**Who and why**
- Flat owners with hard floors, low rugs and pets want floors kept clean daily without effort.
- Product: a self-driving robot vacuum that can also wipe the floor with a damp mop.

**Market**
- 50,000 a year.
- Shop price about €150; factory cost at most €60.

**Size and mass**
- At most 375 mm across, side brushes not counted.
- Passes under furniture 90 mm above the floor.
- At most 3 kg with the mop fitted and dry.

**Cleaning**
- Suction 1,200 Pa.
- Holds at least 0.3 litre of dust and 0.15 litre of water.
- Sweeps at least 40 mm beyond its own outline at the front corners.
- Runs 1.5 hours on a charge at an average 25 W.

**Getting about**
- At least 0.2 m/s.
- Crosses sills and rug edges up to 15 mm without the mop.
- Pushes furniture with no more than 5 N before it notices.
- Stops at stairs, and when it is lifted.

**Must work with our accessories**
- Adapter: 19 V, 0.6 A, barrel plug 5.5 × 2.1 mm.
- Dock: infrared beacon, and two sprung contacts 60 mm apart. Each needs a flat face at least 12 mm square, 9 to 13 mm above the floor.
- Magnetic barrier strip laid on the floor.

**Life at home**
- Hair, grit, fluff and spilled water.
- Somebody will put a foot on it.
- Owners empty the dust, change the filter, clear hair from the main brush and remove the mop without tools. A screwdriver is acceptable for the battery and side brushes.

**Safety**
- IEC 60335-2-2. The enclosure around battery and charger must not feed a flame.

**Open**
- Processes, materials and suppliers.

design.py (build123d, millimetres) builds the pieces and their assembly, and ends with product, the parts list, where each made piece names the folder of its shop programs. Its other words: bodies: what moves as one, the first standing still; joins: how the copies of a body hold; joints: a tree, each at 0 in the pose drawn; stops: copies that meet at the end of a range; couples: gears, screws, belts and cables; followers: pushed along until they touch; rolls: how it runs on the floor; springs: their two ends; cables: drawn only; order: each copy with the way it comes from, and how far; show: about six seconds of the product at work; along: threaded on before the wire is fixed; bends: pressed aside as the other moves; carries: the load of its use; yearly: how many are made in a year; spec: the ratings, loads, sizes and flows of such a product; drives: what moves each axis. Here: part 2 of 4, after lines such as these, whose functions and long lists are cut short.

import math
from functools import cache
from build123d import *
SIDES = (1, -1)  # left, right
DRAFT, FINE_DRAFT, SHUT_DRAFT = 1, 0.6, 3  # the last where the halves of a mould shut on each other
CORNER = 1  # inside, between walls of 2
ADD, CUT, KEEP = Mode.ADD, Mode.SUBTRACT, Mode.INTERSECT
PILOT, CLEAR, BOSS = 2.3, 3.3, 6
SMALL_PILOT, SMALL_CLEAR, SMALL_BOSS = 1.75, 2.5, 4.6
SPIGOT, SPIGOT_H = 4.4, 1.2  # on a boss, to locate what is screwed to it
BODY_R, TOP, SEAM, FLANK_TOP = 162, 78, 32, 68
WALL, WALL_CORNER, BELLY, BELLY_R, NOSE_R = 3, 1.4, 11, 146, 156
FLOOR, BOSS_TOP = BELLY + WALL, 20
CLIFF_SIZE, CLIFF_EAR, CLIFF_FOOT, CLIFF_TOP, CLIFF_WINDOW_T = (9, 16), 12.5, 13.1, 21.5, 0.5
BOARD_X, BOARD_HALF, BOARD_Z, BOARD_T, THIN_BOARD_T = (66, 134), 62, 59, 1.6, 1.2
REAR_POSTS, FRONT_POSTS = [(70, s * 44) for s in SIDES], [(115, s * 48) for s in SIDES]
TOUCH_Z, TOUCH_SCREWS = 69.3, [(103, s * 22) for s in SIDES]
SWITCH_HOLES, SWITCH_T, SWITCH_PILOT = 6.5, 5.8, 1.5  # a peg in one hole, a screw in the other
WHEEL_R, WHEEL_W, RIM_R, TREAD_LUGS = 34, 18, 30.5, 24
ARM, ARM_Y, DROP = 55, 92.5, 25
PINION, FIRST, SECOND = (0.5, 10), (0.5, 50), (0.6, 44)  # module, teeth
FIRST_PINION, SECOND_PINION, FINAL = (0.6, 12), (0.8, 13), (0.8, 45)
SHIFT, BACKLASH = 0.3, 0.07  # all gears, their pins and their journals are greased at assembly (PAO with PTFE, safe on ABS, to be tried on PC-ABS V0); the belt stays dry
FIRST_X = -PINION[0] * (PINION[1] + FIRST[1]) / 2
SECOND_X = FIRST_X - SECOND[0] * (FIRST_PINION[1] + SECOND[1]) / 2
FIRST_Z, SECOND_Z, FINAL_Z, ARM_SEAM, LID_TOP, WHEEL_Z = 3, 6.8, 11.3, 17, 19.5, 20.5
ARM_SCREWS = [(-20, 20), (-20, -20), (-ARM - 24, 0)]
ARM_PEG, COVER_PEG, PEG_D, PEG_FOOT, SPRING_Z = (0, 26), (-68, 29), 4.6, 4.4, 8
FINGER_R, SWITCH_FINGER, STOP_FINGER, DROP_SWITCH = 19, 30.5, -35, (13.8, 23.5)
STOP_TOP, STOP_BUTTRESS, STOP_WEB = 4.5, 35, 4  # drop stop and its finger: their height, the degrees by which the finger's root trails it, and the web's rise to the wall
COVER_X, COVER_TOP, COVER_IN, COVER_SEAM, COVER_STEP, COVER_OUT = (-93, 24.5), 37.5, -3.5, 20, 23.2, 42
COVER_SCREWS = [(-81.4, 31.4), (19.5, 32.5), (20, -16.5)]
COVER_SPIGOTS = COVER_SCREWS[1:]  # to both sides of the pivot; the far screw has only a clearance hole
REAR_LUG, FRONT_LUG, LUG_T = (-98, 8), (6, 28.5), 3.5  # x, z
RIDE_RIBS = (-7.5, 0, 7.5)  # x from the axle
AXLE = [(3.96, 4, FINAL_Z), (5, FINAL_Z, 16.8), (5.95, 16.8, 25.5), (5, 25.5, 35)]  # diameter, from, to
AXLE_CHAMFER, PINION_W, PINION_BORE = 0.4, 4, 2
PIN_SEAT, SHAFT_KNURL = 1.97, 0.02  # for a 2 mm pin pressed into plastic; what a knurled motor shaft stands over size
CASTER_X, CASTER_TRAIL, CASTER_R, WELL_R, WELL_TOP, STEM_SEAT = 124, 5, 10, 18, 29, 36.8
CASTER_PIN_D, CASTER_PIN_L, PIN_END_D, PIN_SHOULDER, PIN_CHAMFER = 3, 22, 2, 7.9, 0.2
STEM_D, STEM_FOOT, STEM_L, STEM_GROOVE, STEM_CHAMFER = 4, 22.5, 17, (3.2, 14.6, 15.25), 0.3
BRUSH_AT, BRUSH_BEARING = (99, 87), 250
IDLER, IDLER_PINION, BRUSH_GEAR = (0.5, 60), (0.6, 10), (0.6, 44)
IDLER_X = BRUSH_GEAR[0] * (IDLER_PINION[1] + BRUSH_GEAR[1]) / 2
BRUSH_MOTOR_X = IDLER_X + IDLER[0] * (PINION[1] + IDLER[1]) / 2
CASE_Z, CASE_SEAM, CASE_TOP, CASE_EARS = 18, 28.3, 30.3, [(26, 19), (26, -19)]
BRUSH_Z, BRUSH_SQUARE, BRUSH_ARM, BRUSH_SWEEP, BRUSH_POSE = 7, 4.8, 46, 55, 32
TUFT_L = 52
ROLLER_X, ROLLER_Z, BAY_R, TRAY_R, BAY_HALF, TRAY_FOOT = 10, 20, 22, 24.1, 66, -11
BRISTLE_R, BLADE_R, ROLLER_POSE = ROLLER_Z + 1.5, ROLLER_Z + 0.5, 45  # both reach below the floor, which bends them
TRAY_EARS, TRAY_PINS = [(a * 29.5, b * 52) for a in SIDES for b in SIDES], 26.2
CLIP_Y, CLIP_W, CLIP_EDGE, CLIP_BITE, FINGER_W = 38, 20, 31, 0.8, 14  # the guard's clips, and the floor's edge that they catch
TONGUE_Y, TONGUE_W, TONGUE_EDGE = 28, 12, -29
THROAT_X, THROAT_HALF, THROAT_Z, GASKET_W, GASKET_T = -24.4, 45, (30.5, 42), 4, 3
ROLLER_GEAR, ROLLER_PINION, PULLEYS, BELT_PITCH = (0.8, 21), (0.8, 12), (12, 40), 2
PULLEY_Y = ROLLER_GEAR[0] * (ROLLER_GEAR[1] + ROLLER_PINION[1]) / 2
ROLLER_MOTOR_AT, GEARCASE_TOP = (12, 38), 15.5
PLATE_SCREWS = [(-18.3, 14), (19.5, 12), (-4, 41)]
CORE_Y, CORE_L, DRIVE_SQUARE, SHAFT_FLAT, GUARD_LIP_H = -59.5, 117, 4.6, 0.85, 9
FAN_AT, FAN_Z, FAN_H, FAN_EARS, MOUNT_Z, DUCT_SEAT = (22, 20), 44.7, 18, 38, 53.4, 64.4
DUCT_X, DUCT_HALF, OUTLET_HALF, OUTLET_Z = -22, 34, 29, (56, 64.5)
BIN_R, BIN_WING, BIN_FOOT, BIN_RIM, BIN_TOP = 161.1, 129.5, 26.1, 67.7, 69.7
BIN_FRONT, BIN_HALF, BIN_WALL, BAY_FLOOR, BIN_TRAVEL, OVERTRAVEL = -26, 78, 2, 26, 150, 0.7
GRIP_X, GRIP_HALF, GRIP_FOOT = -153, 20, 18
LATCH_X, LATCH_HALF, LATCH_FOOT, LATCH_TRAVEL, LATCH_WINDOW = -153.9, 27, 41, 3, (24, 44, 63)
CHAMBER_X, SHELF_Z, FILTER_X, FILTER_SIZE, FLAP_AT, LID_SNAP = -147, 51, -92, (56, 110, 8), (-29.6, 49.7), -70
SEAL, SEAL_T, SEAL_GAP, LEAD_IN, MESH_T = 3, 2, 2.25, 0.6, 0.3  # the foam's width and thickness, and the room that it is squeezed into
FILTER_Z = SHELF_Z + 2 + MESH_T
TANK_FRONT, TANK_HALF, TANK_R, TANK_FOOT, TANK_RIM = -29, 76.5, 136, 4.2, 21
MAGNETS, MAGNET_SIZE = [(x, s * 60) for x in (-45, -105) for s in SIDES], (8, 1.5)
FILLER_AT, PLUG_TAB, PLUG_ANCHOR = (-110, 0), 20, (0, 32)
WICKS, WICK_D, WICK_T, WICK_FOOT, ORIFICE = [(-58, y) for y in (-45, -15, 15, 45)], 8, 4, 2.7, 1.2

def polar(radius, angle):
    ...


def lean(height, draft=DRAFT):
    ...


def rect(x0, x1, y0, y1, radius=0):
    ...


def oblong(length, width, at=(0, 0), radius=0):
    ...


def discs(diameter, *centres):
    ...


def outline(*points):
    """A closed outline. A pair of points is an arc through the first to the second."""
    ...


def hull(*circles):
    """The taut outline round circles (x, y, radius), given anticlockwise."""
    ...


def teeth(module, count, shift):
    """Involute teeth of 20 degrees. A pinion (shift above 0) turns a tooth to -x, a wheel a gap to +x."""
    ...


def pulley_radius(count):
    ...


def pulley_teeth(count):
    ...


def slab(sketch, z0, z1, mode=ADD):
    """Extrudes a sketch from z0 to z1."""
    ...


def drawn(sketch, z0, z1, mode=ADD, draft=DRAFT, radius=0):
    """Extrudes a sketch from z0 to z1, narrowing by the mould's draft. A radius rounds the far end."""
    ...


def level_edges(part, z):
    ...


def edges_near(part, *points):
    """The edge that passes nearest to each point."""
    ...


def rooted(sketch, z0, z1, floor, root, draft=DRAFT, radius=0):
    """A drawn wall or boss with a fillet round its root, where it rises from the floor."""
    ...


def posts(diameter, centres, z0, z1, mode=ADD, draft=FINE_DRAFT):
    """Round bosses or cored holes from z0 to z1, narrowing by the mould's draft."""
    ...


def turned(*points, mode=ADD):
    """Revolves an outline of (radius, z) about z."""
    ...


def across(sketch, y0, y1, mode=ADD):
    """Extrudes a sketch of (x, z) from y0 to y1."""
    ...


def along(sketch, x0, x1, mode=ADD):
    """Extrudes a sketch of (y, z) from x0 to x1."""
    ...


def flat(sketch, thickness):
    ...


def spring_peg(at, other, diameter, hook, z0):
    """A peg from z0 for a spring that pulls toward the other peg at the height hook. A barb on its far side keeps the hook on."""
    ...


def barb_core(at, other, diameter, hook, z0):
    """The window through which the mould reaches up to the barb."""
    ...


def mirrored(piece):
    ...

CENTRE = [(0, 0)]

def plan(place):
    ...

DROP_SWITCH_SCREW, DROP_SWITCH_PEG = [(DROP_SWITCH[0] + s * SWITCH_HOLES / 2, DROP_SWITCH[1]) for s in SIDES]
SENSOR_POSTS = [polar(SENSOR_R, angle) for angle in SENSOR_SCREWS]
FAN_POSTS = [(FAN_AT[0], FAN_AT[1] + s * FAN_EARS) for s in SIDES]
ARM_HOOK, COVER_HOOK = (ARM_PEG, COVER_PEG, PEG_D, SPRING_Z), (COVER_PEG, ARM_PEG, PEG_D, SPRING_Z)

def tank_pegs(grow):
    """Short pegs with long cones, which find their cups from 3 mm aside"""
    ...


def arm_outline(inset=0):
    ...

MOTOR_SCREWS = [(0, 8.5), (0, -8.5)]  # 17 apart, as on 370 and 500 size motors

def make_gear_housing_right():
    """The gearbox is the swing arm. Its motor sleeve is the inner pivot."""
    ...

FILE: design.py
@cache
def make_gear_lid():
    """Carries the axle's bush and the outer pivot stub; the same on both sides."""
    with BuildPart() as lid:
        slab(arm_outline(0.3) + discs(6, *ARM_SCREWS), ARM_SEAM, LID_TOP)
        slab(arm_outline(2.1) - arm_outline(3.1), ARM_SEAM - 0.6, ARM_SEAM)  # lap
        posts(8, CENTRE, LID_TOP, COVER_STEP + 0.5)
        posts(13.4, [(-ARM, 0)], LID_TOP, 22.5)
        posts(5, [(FIRST_X, 0)], ARM_SEAM, FINAL_Z + 0.1)
        posts(4, CENTRE, ARM_SEAM, COVER_STEP - 1.5, CUT)
        posts(2.16, [(FIRST_X, 0)], FINAL_Z, ARM_SEAM + 0.3, CUT)
        slab(discs(2.1, (SECOND_X, 0)), ARM_SEAM, ARM_SEAM + 1.3, CUT)
        turned_seat = [(0, ARM_SEAM), (4.7, ARM_SEAM), (4.48, ARM_SEAM + 1), (4.48, ARM_SEAM + 4), (3.3, ARM_SEAM + 4), (3.3, 23), (0, 23)]
        add(Pos(-ARM, 0) * turned(*turned_seat, mode=Mode.PRIVATE), mode=CUT)  # ISO 2795 bush 6 x 9 x 4
        slab(discs(SMALL_CLEAR, *ARM_SCREWS), ARM_SEAM, LID_TOP, CUT)
    return lid.part


def cover_outline(inset=0, front=COVER_X[1], foot=FLOOR - WHEEL_R):
    with BuildSketch() as sketch:
        add(rect(COVER_X[0] + inset, front - inset, foot, COVER_TOP - inset))
        fillet(sketch.vertices().group_by(Axis.Y)[-1].sort_by(Axis.X)[0], COVER_TOP - 0.5 - inset)
        fillet(sketch.vertices().group_by(Axis.Y)[-1].sort_by(Axis.X)[-1], 5 - inset)
    return sketch.sketch


LUG_Y = BOSS_TOP - WHEEL_R
DROP_STOP = polar(FINGER_R, STOP_FINGER + DROP + 2 * math.degrees(math.asin(2 / FINGER_R)))


def lug_hole(at):
    """For the screw, and for the spigot on the chassis."""
    with BuildPart() as hole:
        across(discs(CLEAR, at), -60, LUG_Y + LUG_T + 0.7)
        across(discs(SPIGOT + 0.1, at), -60, LUG_Y + SPIGOT_H + 0.2)
    return hole.part


@cache
def inner_cover_form():
    with BuildPart() as form:
        drawn(cover_outline(), COVER_SEAM, COVER_IN, draft=FINE_DRAFT)
        drawn(hull((*COVER_SCREWS[0], 3.2), (COVER_SCREWS[0][0] + 2, COVER_SCREWS[0][1] - 2.5, 3)), COVER_SEAM, COVER_IN, draft=FINE_DRAFT)
        posts(4.2, [DROP_SWITCH_SCREW], COVER_IN, COVER_IN - 3.9)
        grow = lean(COVER_SEAM - REAR_LUG[1], FINE_DRAFT)
        drawn(rect(REAR_LUG[0] - 4, COVER_X[0] + 1, LUG_Y - grow, LUG_Y + LUG_T + grow), COVER_SEAM, COVER_IN, draft=FINE_DRAFT)
    return form.part


@cache
def make_inner_cover_right():
    face = COVER_IN + 2
    with BuildPart() as ribs:  # the arm rides on these, which stand on the wall and bear against the roof
        for x in RIDE_RIBS:
            drawn(rect(x - ARM - 1, x - ARM + 1, 10, COVER_TOP - 1.5), face, 4, draft=FINE_DRAFT)
        drawn(arm_outline(-0.05), 4, face, CUT, FINE_DRAFT)
    with BuildPart() as cover:
        add(inner_cover_form())
        drawn(cover_outline(2.2, foot=-40), COVER_SEAM, face, CUT, FINE_DRAFT, CORNER)
        for (x, y), (u, v) in zip(COVER_SCREWS[1:], ((1.4, 1.4), (2, 0))):  # bosses, tied to the wall
            drawn(hull((x, y, 3), (x + u, y + v, 2.2)), face - 0.5, COVER_SEAM, draft=FINE_DRAFT)
        slab(discs(32.4), face, -0.3)
        drawn(hull((*COVER_PEG, 2.5), (COVER_PEG[0] + 5, COVER_PEG[1], 1.6)), face, PEG_FOOT)
        spring_peg(*COVER_HOOK, PEG_FOOT)
        add(barb_core(*COVER_HOOK, COVER_IN), mode=CUT)
        add(ribs.part)
        posts(SPIGOT, COVER_SPIGOTS, COVER_SEAM, COVER_SEAM + SPIGOT_H)
        drawn(hull((*DROP_STOP, 2), (COVER_X[1] - 2.5, DROP_STOP[1] + STOP_WEB, 2)), face - 0.5, STOP_TOP, draft=FINE_DRAFT)  # the drop stop, tied to the wall
        posts(1.9, [DROP_SWITCH_PEG], face, face + 3)
        posts(SWITCH_PILOT, [DROP_SWITCH_SCREW], face, face - 4.9, CUT)
        posts(29.25, CENTRE, -0.3, COVER_IN, CUT)
        posts(30, CENTRE, -0.3, -0.8, CUT, 45)  # leads the sleeve in, and clears its root
        slab(oblong(8, 3.5, (DROP_SWITCH[0] - 2, DROP_SWITCH[1] + 7.4), 1), COVER_IN, face, CUT)  # the switch's lead
        posts(PILOT, COVER_SCREWS, COVER_SEAM + SPIGOT_H, face + 1, CUT)
        add(lug_hole(REAR_LUG), mode=CUT)
    return cover.part


@cache
def outer_cover_form():
    x, z = FRONT_LUG
    with BuildPart() as lug:  # between two gussets
        drawn(rect(x - 6, x + 6, LUG_Y - lean(z - COVER_STEP, FINE_DRAFT), LUG_Y + 9), COVER_STEP, z + 4, draft=FINE_DRAFT)
        drawn(rect(x - 4.3, x + 4.3, LUG_Y + LUG_T - lean(4, FINE_DRAFT), LUG_Y + 12), z + 4, COVER_STEP, CUT, FINE_DRAFT)
        along(outline((LUG_Y + 10, COVER_STEP), (LUG_Y + 10, z + 4), (LUG_Y + LUG_T + 0.5, z + 4)), x - 7, x + 7, CUT)
    with BuildPart() as form:
        drawn(cover_outline(), COVER_SEAM, COVER_STEP, draft=FINE_DRAFT)
        drawn(cover_outline(front=-12.5), COVER_SEAM, COVER_OUT, draft=FINE_DRAFT)
        drawn(hull((*COVER_SCREWS[0], 3.2), (COVER_SCREWS[0][0] + 2, COVER_SCREWS[0][1] - 2.5, 3)), COVER_SEAM, COVER_STEP, draft=FINE_DRAFT)
        add(lug.part)
    return form.part


@cache
def make_outer_cover_right():
    with BuildPart() as cover:
        add(outer_cover_form())
        drawn(cover_outline(2.2, foot=-40), COVER_SEAM, COVER_STEP - 1.7, CUT, FINE_DRAFT)
        drawn(cover_outline(2.2, front=-12.5, foot=-40), COVER_SEAM, COVER_OUT - 2, CUT, FINE_DRAFT, CORNER)
        slab(discs(6.8, *COVER_SCREWS[1:]), COVER_SEAM, COVER_STEP - 1)
        slab(discs(12), LID_TOP + 0.3, COVER_STEP - 1)
        posts(8.3, CENTRE, LID_TOP + 0.3, COVER_STEP, CUT)
        posts(CLEAR, COVER_SCREWS, COVER_SEAM, COVER_STEP, CUT)
        posts(SPIGOT + 0.1, COVER_SPIGOTS, COVER_SEAM, COVER_SEAM + SPIGOT_H + 0.2, CUT)
        add(lug_hole(FRONT_LUG), mode=CUT)
    return cover.part


def make_gear_housing_left():
    return mirrored(make_gear_housing_right())


def make_inner_cover_left():
    return mirrored(make_inner_cover_right())


def make_outer_cover_left():
    return mirrored(make_outer_cover_right())


def make_motor_pinion():
    """Pressed onto the bare motor, with the tail of its shaft on an anvil to spare the bearings."""
    with BuildPart() as pinion:
        slab(teeth(*PINION, SHIFT) - discs(PINION_BORE), 0, PINION_W)
    return pinion.part


def cluster(wheel, wheel_width, pinion, width, bore=2.2):
    """A wheel and its pinion in one, running on a 2 mm pin; the wheel is thinned to a web."""
    rim = wheel[0] * (wheel[1] / 2 - 1.6) - 1.5
    with BuildPart() as gear:
        slab(teeth(*wheel, -SHIFT), 0, wheel_width)
        slab(discs(2 * rim) - discs(6), 0, wheel_width - 1.8, CUT)
        slab(teeth(*pinion, SHIFT), wheel_width, width)
        slab(discs(bore), 0, width, CUT)
    return gear.part


def make_first_gear():
    return cluster(FIRST, 3, FIRST_PINION, FINAL_Z - 0.1 - FIRST_Z)


def make_second_gear():
    return cluster(SECOND, 4, SECOND_PINION, ARM_SEAM - 0.3 - SECOND_Z)


def make_final_gear():
    with BuildPart() as gear:
        slab(teeth(*FINAL, -SHIFT), 0, 5)
        slab(discs(10), 5, AXLE[1][2] - FINAL_Z)
        for z0, z1 in ((0, 1.5), (3.5, 5)):
            slab(discs(29.5) - discs(10), z0, z1, CUT)
        slab(discs(AXLE[1][0] - 0.06), 0, 6, CUT)
    return gear.part


def make_wheel_axle():
    """Journal, knurl for the final gear, journal for the bush, knurl for the hub."""
    with BuildPart() as axle:
        turned((0, AXLE[0][1]), *[(d / 2, z) for d, z0, z1 in AXLE for z in (z0, z1)], (0, AXLE[-1][2]))
        ends = axle.edges().filter_by(GeomType.CIRCLE).sort_by(Axis.Z)
        chamfer([ends[0], ends[-1]], AXLE_CHAMFER)
    return axle.part


def rim_line():
    half = WHEEL_W / 2
    return [(RIM_R - 0.2, 0), (RIM_R, half - 1.2), (RIM_R + 0.8, half - 0.8), (RIM_R + 0.8, half + 0.8), (RIM_R, half + 1.2), (RIM_R - 0.2, WHEEL_W)]


@cache
def make_wheel_hub():
    seat = AXLE[3][1] - WHEEL_Z
    with BuildPart() as hub:
        turned((RIM_R - 1.9, 0), *rim_line(), (RIM_R - 3, WHEEL_W), (RIM_R - 4, WHEEL_W - 0.8), (0, WHEEL_W - 0.8), (0, seat), (4.8, seat), (5, WHEEL_W - 3), (RIM_R - 2.2, WHEEL_W - 3))
        for k in range(6):
            drawn(Rot(0, 0, 60 * k) * rect(4, RIM_R - 1.5, -0.75, 0.75), WHEEL_W - 2.5, seat + 2)
        fillet(level_edges(hub.part, WHEEL_W - 3), CORNER)
        slab(discs(AXLE[3][0] - 0.06), seat, AXLE[3][2] - WHEEL_Z + 0.2, CUT)
        posts(AXLE[3][0] + 0.6, CENTRE, seat, seat + 2, CUT, 10)  # lead-in
    return hub.part


def make_tyre():
    """Moulded over the hub, with two staggered rows of lugs."""
    half = WHEEL_W / 2
    with BuildPart() as tyre:
        turned(*rim_line(), (WHEEL_R - 1, WHEEL_W), (WHEEL_R - 0.12, WHEEL_W - 1), (WHEEL_R, half), (WHEEL_R - 0.12, 1), (WHEEL_R - 1, 0))
        for row, z in enumerate((0, WHEEL_W)):
            grooves = [Rot(0, 0, 360 * (k + 0.25 + row / 2) / TREAD_LUGS) * rect(WHEEL_R - 1.8, WHEEL_R + 2, -1.7, 1.7) for k in range(TREAD_LUGS)]
            drawn(Sketch() + grooves, z, half + (row - 0.5) * 1.2, CUT)
    return tyre.part


# ---------------------------------------------------------------- Caster
CASTER_PIN = (-CASTER_TRAIL, CASTER_R)
FORK_RIM, FORK_FOOT, FORK_NECK = 13, 3.5, 0.35
JAW_X, JAW_ROOT, JAW_TIP, JAW_T, JAW_SLIT = 2.8, 5.5, -3, 1.6, 1  # the first three from the pin's axis


def pin_slot():
    """Open below, with a neck in front: the roller pulls out with its pin, to be cleaned. The neck is the toe of a slender jaw, which a slit frees from the seat."""
    seat, drop, lip, front = PIN_END_D / 2 + 0.02, FORK_FOOT - CASTER_R - 1, JAW_X - JAW_SLIT, JAW_X + JAW_T + 0.6
    toe = [(front, JAW_TIP), (seat + 0.1, JAW_TIP), (seat - FORK_NECK, -JAW_SLIT - 0.4), (seat - FORK_NECK, -JAW_SLIT), (JAW_X, -JAW_SLIT)]
    slit = [(JAW_X, JAW_ROOT), ((JAW_X - JAW_SLIT / 2, JAW_ROOT + JAW_SLIT / 2), (lip, JAW_ROOT)), (lip, 0)]
    return Pos(*CASTER_PIN) * outline((-seat, drop), (front, drop), *toe, *slit, (seat, 0), ((0, seat), (-seat, 0)))


def make_caster_fork():
    radius = WELL_R - 1
    with BuildPart() as fork:
        turned((radius - 1.6, FORK_RIM), (radius, FORK_RIM), (radius - 0.2, 23), ((radius - 1.6, 26.4), (radius - 5, 27.8)), (4, 27.8), (4, WELL_TOP - 0.05), (0, WELL_TOP - 0.05),
               (0, STEM_FOOT - 1.2), (3.9, STEM_FOOT - 1.2), (4, 26.2), (radius - 5, 26.2), ((radius - 2.7, 25.3), (radius - 1.8, 23)))
        with BuildPart(mode=Mode.PRIVATE) as cheeks:
            for s in SIDES:
                drawn(rect(-16, 16, s * 8.1, s * 10.9), 27, 0, draft=FINE_DRAFT)
            # In front the cheeks are ramps that lift the roller onto a sill
            across(outline((-16, 27), (-16, FORK_RIM + 1), (-CASTER_TRAIL - 2, FORK_FOOT), (2.5, FORK_FOOT), (13.5, FORK_RIM + 1), (16, FORK_RIM + 1), (16, 27)), -20, 20, KEEP)
            turned((0, 0), (radius - 1, 0), (radius - 0.8, FORK_RIM), (radius - 1, 23), (radius - 2, 25.8), (radius - 4.5, 27), (0, 27), mode=KEEP)
        add(cheeks.part)
        slab(discs(STEM_D - 0.06), STEM_FOOT, WELL_TOP, CUT)
        across(pin_slot(), -WELL_R, WELL_R, CUT)  # the slit runs on through the rim, where the mould's slides pass
        drawn(Pos(JAW_X + JAW_T - CASTER_TRAIL, 0) * rect(0, 1.2, -12, 12), FORK_FOOT, CASTER_R + 6, CUT, FINE_DRAFT)  # lets the jaw with the neck spring
    return fork.part


def make_caster_roller():
    with BuildPart() as roller:
        bore = CASTER_PIN_D / 2 + 0.1
        turned((bore, 0), (bore + 0.08, -7.4), (3.1, -7.4), (3.3, -0.9), (6.4, -0.9), (6.6, -6.5), (8, -6.5), ((CASTER_R, 0), (8, 6.5)), (6.6, 6.5), (6.4, 0.9), (3.3, 0.9), (3.1, 7.4), (bore + 0.08, 7.4))
    return roller.part


def make_caster_pin():
    """Its shoulders keep it between the cheeks."""
    with BuildPart() as pin:
        slab(discs(PIN_END_D), -CASTER_PIN_L / 2, CASTER_PIN_L / 2)
        chamfer(pin.edges().filter_by(GeomType.CIRCLE), PIN_CHAMFER)
        slab(discs(CASTER_PIN_D), -PIN_SHOULDER, PIN_SHOULDER)
    return pin.part


def make_caster_stem():
    groove, z0, z1 = STEM_GROOVE  # for a DIN 6799 clip
    with BuildPart() as stem:
        turned((0, 0), (STEM_D / 2, 0), (STEM_D / 2, z0), (groove / 2, z0), (groove / 2, z1), (STEM_D / 2, z1), (STEM_D / 2, STEM_L), (0, STEM_L))
        ends = stem.edges().filter_by(GeomType.CIRCLE).sort_by(Axis.Z)
        chamfer([ends[0], ends[-1]], STEM_CHAMFER)
    return stem.part


# ---------------------------------------------------------------- Side brushes
def case_outline(inset=0):
    waist = (IDLER_X, 0, 17.7 - inset)
    return hull((0, 0, 16.2 - inset), waist, (BRUSH_MOTOR_X, 0, 13.5 - inset), waist)


BRUSH_MOTOR_SCREWS = [(BRUSH_MOTOR_X + x, y) for x, y in MOTOR_SCREWS]
BRUSH_GEAR_Z, IDLER_TOP = CASE_Z + 2, CASE_SEAM - 0.8


def make_brush_case():
    with BuildPart() as case:
        drawn(case_outline(), CASE_SEAM, CASE_Z, radius=1.9)
        for x, y in CASE_EARS:
            drawn(hull((x, y, 3.3), (x - 1, y * 0.8, 3)), CASE_SEAM, BOSS_TOP)
        drawn(case_outline(1.5), CASE_SEAM, CASE_Z + 1.5, CUT, radius=0.75)
        posts(10.2, CENTRE, BRUSH_GEAR_Z - 0.1, BELLY)
        fillet(edges_near(case.part, (0, 5, CASE_Z)), 0.75)
        posts(4.4, [(IDLER_X, 0)], BRUSH_GEAR_Z - 0.2, CASE_Z - 2)
        posts(7.15, CENTRE, BRUSH_GEAR_Z, BELLY, CUT)
        slab(discs(PIN_SEAT, (IDLER_X, 0)), CASE_Z - 0.8, BRUSH_GEAR_Z, CUT)
        posts(CLEAR, CASE_EARS, CASE_SEAM, BOSS_TOP, CUT)
    return case.part


def make_brush_lid():
    with BuildPart() as lid:
        slab(case_outline() + [hull((x, y, 3.3), (x - 1, y * 0.8, 3)) for x, y in CASE_EARS], CASE_SEAM, CASE_TOP)
        slab(case_outline(1.6) - case_outline(2.6), CASE_SEAM - 0.6, CASE_SEAM)  # lap
        slab(discs(4.4, (IDLER_X, 0)), IDLER_TOP + 0.2, CASE_SEAM)
        posts(3, [(-3, 0)], CASE_SEAM, BRUSH_GEAR_Z + 4.2)  # holds the output gear down
        slab(discs(2.1, (IDLER_X, 0)), IDLER_TOP, CASE_TOP - 0.9, CUT)
        slab(discs(6.6, (BRUSH_MOTOR_X, 0)) + discs(2.3, *BRUSH_MOTOR_SCREWS) + discs(CLEAR, *CASE_EARS), CASE_SEAM, CASE_TOP, CUT)
    return lid.part


def make_brush_idler():
    return cluster(IDLER, 3, IDLER_PINION, IDLER_TOP - BRUSH_GEAR_Z, 2.1)


def make_brush_gear():
    with BuildPart() as gear:
        slab(teeth(*BRUSH_GEAR, -SHIFT), BRUSH_GEAR_Z, BRUSH_GEAR_Z + 4)
        slab(discs(21) - discs(10), BRUSH_GEAR_Z, BRUSH_GEAR_Z + 2, CUT)
        posts(7, CENTRE, BRUSH_GEAR_Z, BRUSH_Z + 3)
        slab(oblong(BRUSH_SQUARE, BRUSH_SQUARE, radius=0.6), BRUSH_Z, BRUSH_Z + 3)
        posts(SMALL_PILOT, CENTRE, BRUSH_Z, BRUSH_Z + 7, CUT)
        posts(3, CENTRE, BRUSH_GEAR_Z + 4, BRUSH_Z + 8.5, CUT)
    return gear.part


def tuft_place(k, side=-1):
    """The arms trail: each tuft is swept back against the way its brush turns."""
    return Rot(0, 0, 180 * k) * Pos(BRUSH_ARM, 0, BRUSH_Z) * Rot(0, 0, side * BRUSH_SWEEP)


def tuft_root():
    with BuildPart() as root:
        along(discs(2.4), -7, 5)
    return root.part


@cache
def brush_core_form():
    """Four wings key it into the soft hub."""
    with BuildPart() as form:
        posts(11, CENTRE, BRUSH_Z, BRUSH_Z + 3)
        posts(11, CENTRE, BRUSH_Z, BRUSH_Z - 2)
        slab(oblong(17, 4, radius=1) + oblong(4, 17, radius=1), BRUSH_Z - 0.7, BRUSH_Z + 0.7)
    return form.part


@cache
def make_brush_core():
    """Hard, to take the gear's square and the screw's head"""
    with BuildPart() as core:
        add(brush_core_form())
        slab(oblong(BRUSH_SQUARE + 0.1, BRUSH_SQUARE + 0.1, radius=0.5), BRUSH_Z, BRUSH_Z + 3, CUT)
        slab(discs(SMALL_CLEAR), 0, BRUSH_Z, CUT)
    return core.part


def core_place(side=-1):
    """The core in its hub."""
    return Rot(0, 0, side * (BRUSH_BEARING + BRUSH_POSE))


@cache
def make_brush_hub_right():
    bend = polar(8, -BRUSH_SWEEP)
    with BuildPart() as hub:
        turned((0, BRUSH_Z - 2), (9, BRUSH_Z - 2), (11, BRUSH_Z), (10.9, BRUSH_Z + 2.3), (0, BRUSH_Z + 2.3))
        knee = (BRUSH_ARM - bend[0], -bend[1])
        for k in range(2):
            slab(Rot(0, 0, 180 * k) * (hull((12, 1, 3), (*knee, 2.4)) + Pos(BRUSH_ARM, 0) * Rot(0, 0, -BRUSH_SWEEP) * rect(-8, 3, -2.3, 2.3)), BRUSH_Z - 2, BRUSH_Z + 2)
            add(tuft_place(k) * tuft_root(), mode=CUT)
        add(core_place() * brush_core_form(), mode=CUT)
    return hub.part


def make_brush_hub_left():
    return mirrored(make_brush_hub_right())


def make_tuft():
    with BuildPart() as tuft:
        add(tuft_root())
        for x, width, thick, z in ((4.5, 1.6, 1.6, 0), (TUFT_L / 2, 9, 1.8, -3.4), (TUFT_L, 20, 1.2, 0.6 - BRUSH_Z)):
            with BuildSketch(Plane.YZ.offset(x)):
                with Locations((0, z)):
                    Rectangle(width, thick)
        loft(ruled=True)
    return tuft.part


@cache
def make_felt_washer():
    return flat(discs(16) - discs(7), 1)


# ---------------------------------------------------------------- Roller module
THROAT = (THROAT_X - ROLLER_X, THROAT_Z[0] - ROLLER_Z, THROAT_Z[1] - ROLLER_Z)


def throat_core():
    """The passage from the roller's bay to the bin."""
    x, z0, z1 = THROAT
    with BuildPart() as core:
        extrude(Pos(x, 0, 0) * (Plane.YZ * rect(-THROAT_HALF, THROAT_HALF, z0, z1, 2)), 29, taper=2)
    return core.part


def tray_bay():
    with BuildPart() as bay:
        across(outline((-BAY_R - 0.2, TRAY_FOOT), (BAY_R + 0.2, TRAY_FOOT), (BAY_R, 0), ((0, BAY_R), (-BAY_R, 0))), -80, 80)
        drawn(rect(-40, 40, -79, BAY_HALF + 0.2), TRAY_FOOT, 30, KEEP, FINE_DRAFT)
        fillet(edges_near(bay.part, (0, BAY_HALF, BAY_R), *[(s * BAY_R, BAY_HALF, TRAY_FOOT / 2) for s in SIDES]), CORNER)
        drawn(rect(-7.05, 7.05, 60, 81.8, 1.4), TRAY_FOOT, 6.15, radius=CORNER)  # seat of the bearing block
    return bay.part


def tray_outline():
    return outline((-TRAY_R + 0.2, TRAY_FOOT), (TRAY_R - 0.2, TRAY_FOOT), (TRAY_R, 0), ((0, TRAY_R), (-TRAY_R, 0)))


def make_roller_tray():
    x, z0, z1 = THROAT
    fan_posts = [(u - ROLLER_X, v) for u, v in FAN_POSTS]
    with BuildPart() as ends:
        drawn(rect(-40, 40, -79, BAY_HALF + 2.2), 0, 30, draft=FINE_DRAFT)
        drawn(rect(-40, 40, -79, BAY_HALF + 2.2), 0, -30, draft=FINE_DRAFT)
    with BuildPart() as tray:
        across(tray_outline(), -BAY_HALF, 80)
        add(ends.part, mode=KEEP)
        drawn(rect(-9, 9, 60, 83.8), 0, 8.1)
        drawn(rect(-9, 9, 60, 83.8), 0, TRAY_FOOT)
        drawn(rect(x - 1, -2, -THROAT_HALF - 3, THROAT_HALF + 3), z0 - 2.5, z1 + 2.3)
        along(rect(-60, 60, 0, 40), x - 2, x, CUT)
        across(outline((-TRAY_R, 0), (-15, 0), (-15, z0 - 2.5), (-TRAY_R - 0.15, z0 - 2.5)), -THROAT_HALF - 3, THROAT_HALF + 3)
        fillet(edges_near(tray.part, (-TRAY_R, 0, z0 - 2.5)), CORNER)
        for u, v in TRAY_EARS:
            slab(hull((u, v, 3.6), (u * 0.72, v, 3.6)), 0, 2.5)
        for s in SIDES:
            across(hull((s * TRAY_PINS, 0, 2.4), (s * BAY_R, 0, 2.4)), -BAY_HALF, -BAY_HALF + 7)
        posts(6.4, fan_posts, 15, MOUNT_Z - ROLLER_Z)
        posts(SMALL_BOSS, fan_posts, MOUNT_Z - ROLLER_Z, DUCT_SEAT - ROLLER_Z)
        add(tray_bay(), mode=CUT)
        add(throat_core(), mode=CUT)
        slab(discs(CLEAR, *TRAY_EARS), 0, 2.5, CUT)
        posts(SMALL_PILOT, fan_posts, DUCT_SEAT - ROLLER_Z, DUCT_SEAT - ROLLER_Z - 18, CUT)
        across(discs(SMALL_PILOT, (TRAY_PINS, 0), (-TRAY_PINS, 0)), -BAY_HALF, -BAY_HALF + 5.5, CUT)
    return tray.part


def gearcase_outline(inset=0):
    waist = (0, PULLEY_Y, 17 - inset)
    return hull((0, 0, 12.4 - inset), waist, (*ROLLER_MOTOR_AT, 13.5 - inset), waist)


ROLLER_MOTOR_SCREWS = [(ROLLER_MOTOR_AT[0] + s * 7.2, ROLLER_MOTOR_AT[1] - s * 3.5) for s in SIDES]  # 16 apart, as on 385 size motors


def make_roller_gearcase():
    """Closes the tray's right end, and holds motor, belt and gears."""
    with BuildPart() as case:
        slab(tray_outline() + hull((-TRAY_PINS, 0, 3), (TRAY_PINS, 0, 3)) + gearcase_outline() + discs(6, *PLATE_SCREWS), 0, 2)
        drawn(gearcase_outline(), 2, GEARCASE_TOP)
        posts(SMALL_BOSS + 0.6, PLATE_SCREWS, 2, GEARCASE_TOP)
        drawn(gearcase_outline(1.9), GEARCASE_TOP, 2, CUT, radius=CORNER)
        posts(19, CENTRE, 0, -4)
        fillet(edges_near(case.part, (0, 9.5, 0)), CORNER)
        posts(5, [(0, PULLEY_Y)], 2.3, -3)
        turned((0, -4), (5.3, -4), (5.3, -2.5), (6.8, -2.5), (6.8, -2), (7.55, -2), (7.6, 2), (0, 2), mode=CUT)  # ball bearing 6700, on a shoulder, behind a lip that keeps hair out
        slab(discs(1.4, *[polar(8.1, 45 * k) for k in range(8)]), -2, 0.9)  # crush ribs take up the seat's scatter
        slab(discs(PIN_SEAT, (0, PULLEY_Y)), -1.5, 3, CUT)
        slab(discs(10.6, ROLLER_MOTOR_AT) + discs(3.1, *ROLLER_MOTOR_SCREWS), 0, 2, CUT)  # wide, to set the belt
        slab(discs(SMALL_CLEAR, (TRAY_PINS, 0), (-TRAY_PINS, 0)), 0, 2, CUT)
        posts(SMALL_PILOT, PLATE_SCREWS, GEARCASE_TOP, 2, CUT)
    return case.part


def make_side_plate():
    with BuildPart() as plate:
        slab(gearcase_outline(0.2) + discs(6, *PLATE_SCREWS) - discs(SMALL_CLEAR, *PLATE_SCREWS), GEARCASE_TOP, GEARCASE_TOP + 2)
        slab(gearcase_outline(2) - gearcase_outline(3), GEARCASE_TOP - 0.6, GEARCASE_TOP)  # lap
        slab(discs(5, (0, PULLEY_Y)), GEARCASE_TOP - 0.8, GEARCASE_TOP)
        posts(3, [(0, -4)], GEARCASE_TOP, 7.4)  # holds the roller's gear in
        slab(discs(2.1, (0, PULLEY_Y)), GEARCASE_TOP - 1, GEARCASE_TOP + 1.1, CUT)
    return plate.part


def make_roller_gear():
    with BuildPart() as gear:
        slab(Rot(0, 0, 90) * teeth(*ROLLER_GEAR, -SHIFT), 2.2, 7.2)
        turned((0, 2.2), (5.8, 2.2), (5.8, 2), (5.02, 2), (5.02, -2), (4.9, -2.3), (4.85, -4), (0, -4))  # pressed into the bearing
        drawn(Rot(0, 0, ROLLER_POSE) * oblong(DRIVE_SQUARE + 0.25, DRIVE_SQUARE + 0.25), -4, 4.8, CUT, FINE_DRAFT)
    return gear.part


def make_large_pulley():
    with BuildPart() as pulley:
        slab(Rot(0, 0, 90) * teeth(*ROLLER_PINION, SHIFT), 2.5, 7.6)
        slab(discs(2 * pulley_radius(PULLEYS[1]) + 2), 7.6, 8.6)
        slab(pulley_teeth(PULLEYS[1]), 8.6, 14.5)
        posts(19.6, CENTRE, 14.5, 9.6, CUT, DRAFT)
        posts(5.6, CENTRE, 9.6, 14.5)
        slab(discs(2.2), 0, 15, CUT)
    return pulley.part


def make_motor_pulley():
    with BuildPart() as pulley:
        slab(pulley_teeth(PULLEYS[0]), 7.5, 13.8)
        slab(discs(2 * pulley_radius(PULLEYS[0]) + 2), 13.8, 14.8)
        slab(discs(2.26) - rect(SHAFT_FLAT - 0.01, 2, -2, 2), 7, 15, CUT)  # for the D-shaft
    return pulley.part


def core_section():
    """Four T-slots round a square bore."""
    quarter = [(4.5, -4.5), (4.5, -3.4), (8.2, -3.4), (8.2, -1), (6.9, -1), (6.9, -2.1), (4.5, -2.1), (4.5, 2.1), (6.9, 2.1), (6.9, 1), (8.2, 1), (8.2, 3.4), (4.5, 3.4)]
    return [turn for k in range(4) for x, y in quarter for turn in [((x, y), (-y, x), (-x, -y), (y, -x))[k]]], [(3.1, 3.1), (-3.1, 3.1), (-3.1, -3.1), (3.1, -3.1)]


def blade_section(reach=BLADE_R):
    half = [(4.55, 2.05), (6.85, 2.05), (6.85, 0.95), (9, 0.95), (reach, 0.55)]
    return [(x, -y) for x, y in half] + half[::-1]


def make_roller_core():
    skin, bore = core_section()
    return flat(outline(*skin) - outline(*bore), CORE_L)


@cache
def make_roller_blade():
    return flat(outline(*blade_section()), CORE_L)


@cache
def make_bristle_strip():
    """The bristles press 1.5 into the floor, to allow for wear and for dips."""
    with BuildPart() as strip:
        slab(outline(*blade_section(9.5)), 0, CORE_L)
        with Locations(*[Pos(9.2, 0, CORE_L * (k + 0.5) / 20) * Rot(0, 90, 0) for k in range(20)]):
            Cone(0.5, 2.2, BRISTLE_R - 9.2, align=(Align.CENTER, Align.CENTER, Align.MIN))
    return strip.part


def make_drive_cap():
    with BuildPart() as cap:
        slab(discs(26), 0, 2)
        drawn(oblong(6.15, 6.15), 0, -8, draft=FINE_DRAFT)
        drawn(oblong(DRIVE_SQUARE, DRIVE_SQUARE), 2, 7.5, draft=FINE_DRAFT)
        posts(2.8, CENTRE, -8, 1.5, CUT)
    return cap.part


def make_idler_cap():
    with BuildPart() as cap:
        slab(discs(26), 0, 2)
        drawn(oblong(6.15, 6.15), 0, -9, draft=FINE_DRAFT)
        slab(discs(2.95), -5.5, 2, CUT)
    return cap.part


def make_bearing_block():
    with BuildPart() as block:
        drawn(oblong(13.2, 12, radius=1.5), 0, 8, draft=FINE_DRAFT)
        slab(discs(6.96), 0, 3, CUT)  # ball bearing 683
        posts(5.8, CENTRE, 3, 6.5, CUT)
    return block.part


GUARD_HALF, CATCH_Z = TRAY_PINS - 0.3, FLOOR - ROLLER_Z + 0.05
GUARD_PIVOT = (0.4 - TRAY_R, TRAY_FOOT)


def guard_clip():
    """A hairpin spring. A finger presses its free leg back, which draws both barbs off the floor, and pulls at the lip."""
    foot, leg, edge, bend = TRAY_FOOT, GUARD_HALF - 1.4, CLIP_EDGE, 1.5
    with BuildPart() as barbs:
        across(outline((edge - 0.8, CATCH_Z), (edge + CLIP_BITE, CATCH_Z), (edge + CLIP_BITE, CATCH_Z + 0.5), (edge - 1.2, CATCH_Z + 4), (edge - 1.6, CATCH_Z + 4)), -CLIP_W, CLIP_W)
        drawn(rect(0, 40, 0.3 - FINGER_W / 2, FINGER_W / 2 - 0.3), bend, foot, CUT)
    with BuildPart() as clip:
        across(outline((leg - 0.1, foot), (leg + 0.05, bend), ((leg + 2.3, bend + 2.25), (leg + 4.5, bend + 0.4)), (edge - 0.25, CATCH_Z), (edge - 0.15, foot),
                       (edge - 1.45, foot), (edge - 1.55, CATCH_Z), (leg + 3.25, bend + 0.15), ((leg + 2.4, bend + 0.95), (leg + 1.45, bend)), (GUARD_HALF - 0.1, foot)), -CLIP_W, CLIP_W)
        add(barbs.part)
        slab(rect(edge - 1, edge + 2, 1.5 - FINGER_W / 2, FINGER_W / 2 - 1.5, 0.5), foot, foot + 1.3)
        drawn(rect(0, 40, -CLIP_W / 2, CLIP_W / 2), foot, 10, KEEP, SHUT_DRAFT)
    return clip.part


def guard_tongue():
    """Rigid: it hooks over the floor, and the guard swings up on it."""
    with BuildPart() as tongue:
        across(outline((-TRAY_R - 0.1, TRAY_FOOT), (TONGUE_EDGE + 1.8, CATCH_Z + 1.8), (TONGUE_EDGE - 1.3, CATCH_Z + 1.8), (TONGUE_EDGE - 1.3, CATCH_Z), (TONGUE_EDGE + 0.6, CATCH_Z), (-GUARD_HALF, TRAY_FOOT)), -TONGUE_W, TONGUE_W)
        drawn(rect(-40, 0, -TONGUE_W / 2, TONGUE_W / 2), TRAY_FOOT, 10, KEEP, SHUT_DRAFT)
    return tongue.part

def make_roller_guard():
    under = TRAY_FOOT - 2.5
    with BuildPart() as guard:
        slab(rect(-GUARD_HALF, GUARD_HALF, -BAY_HALF, BAY_HALF + 2, 1) + rect(-9, 9, 60, 83.8, 2) - rect(-18.7, 18.7, -62, 60.5, 2), under, TRAY_FOOT)
        across(outline((GUARD_HALF - 6, under), (GUARD_HALF, under), (GUARD_HALF, under + 1.3)), -90, 90, CUT)  # carries on the ramp of the chassis' skids
        add([Pos(0, s * y) * catch for y, catch in ((CLIP_Y, guard_clip()), (TONGUE_Y, guard_tongue())) for s in SIDES])
        for u in SIDES:  # lugs that locate it in the bay's corners
            for s in SIDES:
                drawn(rect(u * (BAY_R - 3.2), u * (BAY_R - 0.1), s * (BAY_HALF - 2.2), s * (BAY_HALF - 0.2)), TRAY_FOOT, TRAY_FOOT + 3)
        drawn(rect(-6, 6, 69, 71), TRAY_FOOT, -6)  # under the bearing block
        drawn(rect(-6, 3, 75.1, 77.3), TRAY_FOOT, 2, draft=FINE_DRAFT)  # behind it
    return guard.part


def make_guard_lip():
    return flat(oblong(124, GUARD_LIP_H, radius=0.5), 1)


def make_duct():
    """From the bin's outlet to the top of the blower; drawn with z forward from its mouth, y the height above the floor."""
    eye, grow = FAN_AT[0] - DUCT_X, lean(FAN_AT[0] - DUCT_X, FINE_DRAFT)
    top = DUCT_SEAT + 2 + grow
    with BuildSketch() as wing:
        add([rect(DUCT_HALF - 1.5, FAN_EARS + 4, DUCT_SEAT - grow, top), rect(DUCT_HALF - 1.5, DUCT_HALF, top, top + 2.5)])
        fillet(wing.vertices().sort_by_distance((DUCT_HALF, top))[0], 0.8)
    with BuildPart() as duct:
        drawn(wing.sketch, 0, eye + 4, draft=FINE_DRAFT)
        mirror(about=Plane.YZ)
        for inset, mode in ((0, ADD), (1.6, CUT)):
            drawn(rect(inset - DUCT_HALF, DUCT_HALF - inset, 52 + inset, 73.6 - inset, 3 - inset), 0, 12 - inset, mode, FINE_DRAFT, 2.4 - inset)
            drawn(rect(inset - DUCT_HALF, DUCT_HALF - inset, 63.6 + inset, 73.6 - inset, 3 - inset), 0, eye + 22 - inset, mode, FINE_DRAFT, 2.2 - inset)
        fillet(edges_near(duct.part, (0, 63.6, 12)), 0.8)
        across(discs(32, (0, eye)), 62, 66.5, CUT)
        across(discs(SMALL_CLEAR, (FAN_EARS, eye), (-FAN_EARS, eye)), 62, 68, CUT)
    return duct.part


def make_duct_plate():
    with BuildPart() as plate:
        slab(rect(-DUCT_HALF, DUCT_HALF, THROAT_Z[1] + 2.35, 73.6, 3) - rect(-OUTLET_HALF, OUTLET_HALF, *OUTLET_Z, 2), -2, 0)
        slab(rect(1.7 - DUCT_HALF, DUCT_HALF - 1.7, 53.7, 71.9, 1.4) - rect(2.8 - DUCT_HALF, DUCT_HALF - 2.8, 54.8, 70.8, 0.5), 0, 1.2)  # locates the weld
    return plate.part


def port_gasket(half, z0, z1):
    """Soft EPDM foam, 5 kPa at a quarter's squeeze. The bin squeezes it by 0.8: 7 N for both gaskets."""
    return flat(rect(-half - GASKET_W, half + GASKET_W, z0 - GASKET_W, z1 + GASKET_W, 5) - rect(-half, half, z0, z1, 2), GASKET_T)


def make_inlet_gasket():
    return port_gasket(THROAT_HALF, *THROAT_Z)


def make_outlet_gasket():
    return port_gasket(OUTLET_HALF, *OUTLET_Z)


def make_fan_gasket():
    return flat(discs(42) - discs(32), 2)


# ---------------------------------------------------------------- Dust bin
def bin_outline(inset=0, radius=BIN_R):
    return rect(-200, BIN_FRONT - inset, inset - BIN_HALF, BIN_HALF - inset, max(4.5 - inset, 0)) & discs(2 * (radius - inset))


def bin_room(inset):
    """The dust chamber's outline at the rim."""
    half = LATCH_HALF + 2.6 + inset
    with BuildSketch() as room:
        add(bin_outline(BIN_WALL + inset) - rect(-200, CHAMBER_X + inset, -half, half))
        fillet([v for v in room.vertices() if v.X < FILTER_X], CORNER)
    return room.sketch


def seal_rim():
    return bin_room(SEAL_GAP) - bin_room(SEAL_GAP + 1.4)


def bin_ports():
    return rect(-THROAT_HALF, THROAT_HALF, *THROAT_Z, 2) + rect(FAN_AT[1] - OUTLET_HALF, FAN_AT[1] + OUTLET_HALF, *OUTLET_Z, 2)


def latch_window():
    return rect(-LATCH_WINDOW[0], LATCH_WINDOW[0], *LATCH_WINDOW[1:], 4)


def flap_slot():
    """The flap's pin snaps through a neck of 1.7 into its seat."""
    half = [(0.4, -7.7), (0.5, -0.9), (1.1, -0.4), (1.1, 0.3), (0.85, 0.65), (0.85, 0.85), (1.15, SHELF_Z - FLAP_AT[1])]
    return Pos(*FLAP_AT) * outline(*half, *[(-x, z) for x, z in half[::-1]])


def make_bin():
    """Its rear wall runs on to both sides as the robot's smoky band."""
    floor, root = BIN_FOOT + BIN_WALL, BIN_FOOT + BIN_WALL - 0.5
    with BuildPart() as room:
        drawn(rect(-200, BIN_FRONT - BIN_WALL, BIN_WALL - BIN_HALF, BIN_HALF - BIN_WALL, 2.5), BIN_RIM, floor)
        drawn(rect(-210, CHAMBER_X + 0.4, -LATCH_HALF - 3, LATCH_HALF + 3), floor, BIN_RIM, CUT, FINE_DRAFT)
        drawn(rect(-200, CHAMBER_X - 1.4, -LATCH_HALF - 0.9, LATCH_HALF + 0.9), BIN_RIM, floor, ADD, FINE_DRAFT)
        posts(2 * (BIN_R - BIN_WALL), CENTRE, BIN_RIM, floor, KEEP, DRAFT)
        fillet([edge for edge in room.edges() if edge.center().X < FILTER_X and edge.bounding_box().size.Z > 1], CORNER)
        fillet(level_edges(room.part, floor), 0.8)
    with BuildPart() as lead_in:  # for the seals
        drawn(rect(-200, BIN_FRONT - BIN_WALL + LEAD_IN, BIN_WALL - BIN_HALF - LEAD_IN, BIN_HALF - BIN_WALL + LEAD_IN, 2.5 + LEAD_IN), BIN_RIM, BIN_RIM - 1.2, draft=30)
        drawn(rect(-210, CHAMBER_X + 0.1, -LATCH_HALF - 2.7, LATCH_HALF + 2.7), BIN_RIM - 1.2, BIN_RIM, CUT, 30)
        posts(2 * (BIN_R - BIN_WALL), CENTRE, BIN_RIM, floor, KEEP, DRAFT)
        posts(2 * (BIN_R - BIN_WALL + LEAD_IN), CENTRE, BIN_TOP, BIN_TOP - 1.2, draft=30)
    stiffener = outline((-116, -BIN_HALF), (-108, -BIN_HALF - 40), (-170, -BIN_WING), (-170, BIN_WING), (-108, BIN_HALF + 40), (-116, BIN_HALF))
    with BuildPart() as hollow:  # between the box and a wing, under the stiffener
        posts(2 * (BIN_R - 2.2), CENTRE, BIN_FOOT, BIN_RIM - 2)
        drawn(rect(-200, 200, -200, BIN_HALF), BIN_RIM, BIN_FOOT, CUT)
        slab(rect(-80, 200, 0, 200), 0, TOP, CUT)
        fillet([edge for edge in hollow.edges() if edge.center().X < -90 and edge.center().Z > floor], CORNER)
    with BuildPart() as dust:
        drawn(rect(-200, -80, -BIN_WING, BIN_WING), BIN_RIM, BIN_FOOT)
        posts(2 * (BIN_R - 2.2), CENTRE, BIN_FOOT, BIN_RIM, CUT)
        drawn(rect(-200, BIN_FRONT, -BIN_HALF, BIN_HALF, 4.5), BIN_RIM, BIN_FOOT)
        slab(stiffener, BIN_FOOT, BIN_RIM)
        add([hollow.part, mirrored(hollow.part)], mode=CUT)
        posts(2 * BIN_R, CENTRE, BIN_RIM, BIN_FOOT, KEEP, DRAFT)
        add(room.part, mode=CUT)
        along(rect(-BIN_HALF - 1, BIN_HALF + 1, BIN_FOOT - 1, floor + 2) - rect(-BIN_HALF, BIN_HALF, BIN_FOOT, TOP, 3.8), -135, 0, CUT)  # clears the roots of the bay's guide walls
        slab((discs(2 * BIN_R) - discs(2 * (BIN_R - BIN_WALL))) & rect(-200, -80, -BIN_WING, BIN_WING), BIN_RIM, BIN_TOP)
        add(lead_in.part, mode=CUT)
        drawn(oblong(2, 2 * GRIP_HALF, (GRIP_X, 0), 0.8), root, GRIP_FOOT)  # the fingers pull at it while the thumb holds the latch down
        fillet(edges_near(dust.part, (GRIP_X + 1, 0, BIN_FOOT)), CORNER)
        # Ribs under the filter frame, bearings of the flap, guides and stops of the latch, catches of the lid
        for s in SIDES:
            for x in (-50, -120):
                drawn(rect(x - 0.9, x + 0.9, s * (BIN_HALF - 6), s * (BIN_HALF - 1.5)), root, SHELF_Z, draft=FINE_DRAFT)
            drawn(rect(FLAP_AT[0] - 3.5, BIN_FRONT - 1.5, s * 47, s * 49), root, SHELF_Z, draft=FINE_DRAFT)
            across(flap_slot(), s * 46, s * 50, CUT)
            drawn(rect(LATCH_X - 0.1, CHAMBER_X - 0.9, s * 20, s * 22), root, BIN_RIM, draft=FINE_DRAFT)
            drawn(rect(1.9 - BIN_R, CHAMBER_X - 0.9, s * 10, s * 11.6), root, LATCH_FOOT - LATCH_TRAVEL, draft=FINE_DRAFT)
            drawn(rect(LID_SNAP - 6, LID_SNAP + 6, s * (BIN_HALF - 1.2), s * (BIN_HALF + 0.9)), BIN_RIM, BIN_RIM - 10)
        slab(discs(2.6, (LATCH_X - 2.2, 0)), floor, floor + 3)
        along(bin_ports(), BIN_FRONT - 3, BIN_FRONT + 1, CUT)
        along(latch_window(), -170, -156, CUT)
    return dust.part


def make_bin_lid():
    out, catch = BIN_HALF + 1.1, BIN_RIM - 10.05
    with BuildPart() as tab:  # lifting at the wing bends the barb off its catch
        along(outline((out, BIN_TOP), (out - 0.15, catch + 0.1), (out - 0.9, catch - 0.3), (out - 0.9, catch - 0.7), (out + 0.2, catch - 2.6),
                      (out + 6.4, catch - 2.6), (out + 6.4, catch - 1.2), (out + 1.35, catch - 1), (out + 1.2, BIN_RIM), (out + 1.2, BIN_TOP)), -6, 6)
        drawn(rect(-5, 5, 70, 90), BIN_TOP, 50, KEEP, SHUT_DRAFT)
    with BuildPart() as lid:
        notch = rect(-200, CHAMBER_X - LEAD_IN + 0.2, LEAD_IN - LATCH_HALF - 3, LATCH_HALF + 3 - LEAD_IN)
        slab(bin_outline(radius=BIN_R - BIN_WALL - 0.2) - notch, BIN_RIM, BIN_TOP)
        for s in SIDES:
            slab(rect(LID_SNAP - 8, LID_SNAP + 8, s * 70, s * (out + 1.2)) - rect(LID_SNAP - 5, LID_SNAP + 5, s * (out - 2), s * out), BIN_RIM, BIN_TOP)
            add(Pos(LID_SNAP, 0, 0) * Rot(0, 0, 90 - 90 * s) * tab.part)
            drawn(oblong(FILTER_SIZE[0] - 6, 1.4, (FILTER_X, s * (FILTER_SIZE[1] / 2 - 1.2))), BIN_RIM, FILTER_Z + FILTER_SIZE[2] + 0.1)  # keeps the filter in its pocket
        slab(seal_rim(), BIN_RIM - 1 - SEAL_T, BIN_RIM)
    return lid.part


def filter_outline(grow):
    return oblong(FILTER_SIZE[0] + 2 * grow, FILTER_SIZE[1] + 2 * grow, radius=0.5 + grow)


def make_filter_frame():
    length, width, _ = FILTER_SIZE
    with BuildPart() as frame:
        slab(bin_room(0.45), 0, 2)
        slab(seal_rim(), 2, 2 + SEAL_T + 0.5)
        fillet(frame.faces().filter_by(Axis.Z).filter_by_position(Axis.Z, 1.9, 2.1).sort_by(SortBy.AREA)[-1].edges(), 0.7)
        rooted(Pos(FILTER_X, 0) * filter_outline(SEAL_GAP + 1.7), 2, 9, 2, CORNER)
        drawn(Pos(FILTER_X, 0) * filter_outline(SEAL_GAP), 9, 2, CUT, radius=CORNER)
        drawn(Pos(FILTER_X, 0) * filter_outline(SEAL_GAP + LEAD_IN + 0.2), 9, 7, CUT, 30)
        slab(Sketch() + [oblong(length / 2 - 4, width / 2 - 4, (FILTER_X + a * (length / 4 - 1), b * (width / 4 - 1)), 1.5) for a in SIDES for b in SIDES], 0, 2, CUT)
        rooted(oblong(1.6, 24, (-135, 0)), 2, 12, 2, 0.8)  # to lift it by
    return frame.part


def make_bin_seal():
    """Round the lid. Soft EPDM foam, 5 kPa at a quarter's squeeze"""
    return flat(offset(bin_room(0), SEAL - SEAL_GAP) - bin_room(SEAL_GAP), SEAL_T)


def make_frame_seal():
    """The same round the filter frame, where the bin's draft leaves less room, so that no dust passes the filter by"""
    return flat(offset(bin_room(0), SEAL - SEAL_GAP - lean(BIN_RIM - SHELF_Z - 3)) - bin_room(SEAL_GAP), SEAL_T)


def make_filter_gasket():
    """The same foam, round the filter's sides: it seals in the pocket and needs no force from the lid"""
    return flat(filter_outline(SEAL) - filter_outline(0), SEAL_T)


def make_inlet_flap():
    """Hangs shut."""
    with BuildPart() as flap:
        slab(rect(0, 20.4, -46.6, 46.6), -0.6, 0.6)
        across(discs(2), -50, 50)
    return flap.part


def make_bin_latch():
    """Drawn with z rearward from its flat back; y is the height above the floor."""
    with BuildPart() as latch:
        drawn(rect(-LATCH_HALF, LATCH_HALF, LATCH_FOOT, BIN_RIM, 1), 0, 6)
        across(discs(2 * (BIN_R - 2.7), (0, LATCH_X)), 0, TOP, KEEP)
        drawn(rect(-19, 19, 49, 60, 4), 5, 1.4, CUT, 10)  # finger hollow
        along(outline((BIN_RIM - 1, 0), (BIN_TOP + 0.2, 0), (BIN_TOP + 2.5, 2), (BIN_TOP + 2.5, 2.5), (BIN_RIM - 1, 2.5)), -7, 7)  # hook with its lead-in
        slab(rect(-0.9, 0.9, LATCH_FOOT - 3, LATCH_FOOT + 1), 1.3, 3.1)  # enters the spring
    return latch.part


def make_latch_cover():
    return flat((rect(-200, CHAMBER_X - LEAD_IN, LEAD_IN - LATCH_HALF - 2.6, LATCH_HALF + 2.6 - LEAD_IN) & discs(2 * (BIN_R - BIN_WALL - 0.05))) - rect(LATCH_X - 2.8, LATCH_X + 0.12, -7.3, 7.3), BIN_TOP - BIN_RIM)


# ---------------------------------------------------------------- Mop
def tank_outline(inset=0):
    with BuildSketch() as sketch:
        add(rect(-200, TANK_FRONT - inset, inset - TANK_HALF, TANK_HALF - inset) & discs(2 * (TANK_R - inset)))
        fillet([v for v in sketch.vertices() if abs(v.Y) > 1], 8 - inset)
    return sketch.sketch


TANK_FLOOR, WICK_SEAT, PLUG_Z = TANK_FOOT + 2, WICK_FOOT + WICK_T, TANK_RIM - 0.3


def make_tank():
    """An orifice over each wick meters the water."""
    with BuildPart() as tank:
        drawn(tank_outline(), TANK_RIM, TANK_FOOT, radius=CORNER + 1.5)
        drawn(tank_outline(2), TANK_RIM, TANK_FLOOR, CUT, radius=CORNER)
        posts(WICK_D + 3, WICKS, TANK_FLOOR, WICK_SEAT + 1.2)
        for s in SIDES:  # baffles, which also carry the lid
            rooted(oblong(1.4, 44, (-85, s * 38)), TANK_FLOOR, TANK_RIM, TANK_FLOOR, 0.7)
        posts(WICK_D, WICKS, TANK_FOOT, WICK_SEAT, CUT)
        slab(discs(ORIFICE, *WICKS), WICK_SEAT, WICK_SEAT + 1.2, CUT)
    return tank.part


def plug_outline(grow):
    """Flange, pull tab, tether and anchor."""
    return discs(17 + 2 * grow) + hull((0, 0, 5 + grow), (PLUG_TAB - 5, 0, 5 + grow)) + hull((0, 0, 1.5 + grow), (*PLUG_ANCHOR, 1.5 + grow)) + discs(7 + 2 * grow, PLUG_ANCHOR)


def make_tank_lid():
    top, filler = BAY_FLOOR - WALL, Pos(*FILLER_AT)
    anchor = [plan(filler * Pos(*PLUG_ANCHOR))]
    with BuildPart() as cups:
        add(tank_pegs(2))
        slab(tank_outline(), 0, top, KEEP)
    with BuildPart() as lid:
        slab(tank_outline(), TANK_RIM, top)
        chamfer(level_edges(lid.part, top), LEAD_IN)  # clears the rounded corner of the recess
        slab(tank_outline(2.1) - tank_outline(3.3), TANK_RIM - 1.5, TANK_RIM)  # locates the weld
        slab(discs(MAGNET_SIZE[0] + 3.5, *MAGNETS), TANK_RIM - 1.2, TANK_RIM)
        drawn(filler * oblong(26, 22, (PLUG_TAB + 1, 0), 7), TANK_RIM, top - 9.5, radius=CORNER + 2)
        fillet(edges_near(lid.part, (FILLER_AT[0] + PLUG_TAB, 11, TANK_RIM)), CORNER)
        slab(filler * plug_outline(2.8), PLUG_Z - 2.2, TANK_RIM)
        posts(7.4, anchor, TANK_RIM, PLUG_Z - 5.8)
        add(cups.part)
        add(tank_pegs(0.2), mode=CUT)
        slab(discs(MAGNET_SIZE[0] + 0.1, *MAGNETS), top - MAGNET_SIZE[1], top, CUT)
        slab(filler * plug_outline(0.8), PLUG_Z, top, CUT)
        drawn(filler * oblong(22, 18, (PLUG_TAB + 1, 0), 5), top, top - 7.5, CUT, radius=CORNER)  # a finger goes under the plug's tab here
        posts(4, anchor, PLUG_Z, PLUG_Z - 4.2, CUT)
        slab(discs(12, FILLER_AT), 0, top, CUT)
    return lid.part


def make_tank_plug():
    with BuildPart() as plug:
        slab(plug_outline(0), 0, 1.8)
        turned((0, 0), (6.3, 0), (6.25, -3), (5.5, -5), (0, -5))
        posts(9, CENTRE, -5, 0.3, CUT, 2)
        posts(4.4, [PLUG_ANCHOR], 0, -4)
        slab(discs(1.3), 0, 2, CUT)  # lets air in as the water seeps out
    return plug.part


@cache
def make_wick():
    """Pushed into the tank from below, and pulled out to be changed. It presses on the pad, which draws the water from it."""
    return flat(discs(WICK_D + 0.4), WICK_T)


def make_mop_pad():
    """Drawn as the floor presses its pile"""
    return flat(tank_outline(-2), 3)


# ---------------------------------------------------------------- Boards
SUPPLY_SOCKETS = {"rocker": (-34.2, 2), "battery": (-21.6, 3)}  # y, pins; Micro-Fit 3.0, lying with their mouths at the rear edge
SUPPLY_X = BOARD_X[0] + 7.5  # midway between their pins and their pegs, which stand 4.32 apart
BOARD_PEGS = [(SUPPLY_X - 4.32 / 2, y) for y, _ in SUPPLY_SOCKETS.values()]


def main_board_outline():
    (x0, x1), y = BOARD_X, BOARD_HALF
    return [(x0, -y), (x1 - 10, -y), (x1, 22 - y), (x1, y - 22), (x1 - 10, y), (x0, y)]


def make_main_board():
    return flat(outline(*main_board_outline()) - discs(3.2, *REAR_POSTS, *FRONT_POSTS) - discs(3, *BOARD_PEGS), BOARD_T)


TOUCH_BOARD = (84.5, 125, -44, 44)
CLIFF_BOARD = (-4.5, 4.5, -8, CLIFF_EAR + 3.5)
HALL_BOARD = (-4.5, 4.5, -3.5, 13)
SENSOR_BOARD = (147, 157.4, -79, 47)  # inner and outer radius, from and to bearing: on the right it runs on to the wall sensor
SENSOR_NOTCH = (150.5, -58, -47)  # round a boss of the top shell
TOUCH_LEAD, CLIFF_LEAD, HALL_LEAD, SENSOR_LEAD = (87.5, 26), (0, 5.7), (0, 11), (150.5, 9)  # their sockets; the last by radius and bearing


def make_touch_board():
    return flat(rect(*TOUCH_BOARD) - discs(2.4, *TOUCH_SCREWS), THIN_BOARD_T)


def make_cliff_board():
    return flat(rect(*CLIFF_BOARD) - discs(2.4, (0, CLIFF_EAR)), 1)


def make_hall_board():
    return flat(rect(*HALL_BOARD) - discs(2.4), THIN_BOARD_T)


def sensor_board_arcs():
    """Radius, from and to bearing."""
    (inner, outer, first, last), (notch, a, b) = SENSOR_BOARD, SENSOR_NOTCH
    return [(outer, first, last), (inner, last, b), (notch, b, a), (inner, a, first)]


def make_sensor_board():
    corners = [corner for radius, a, b in sensor_board_arcs() for corner in (polar(radius, a), (polar(radius, (a + b) / 2), polar(radius, b)))]
    return flat(outline(*corners) - discs(2.4, *SENSOR_POSTS), BOARD_T)


# ---------------------------------------------------------------- Bought parts
def cross_recess(top, size):
    slab(oblong(size, size / 5) + oblong(size / 5, size), top - size / 3, top, CUT)
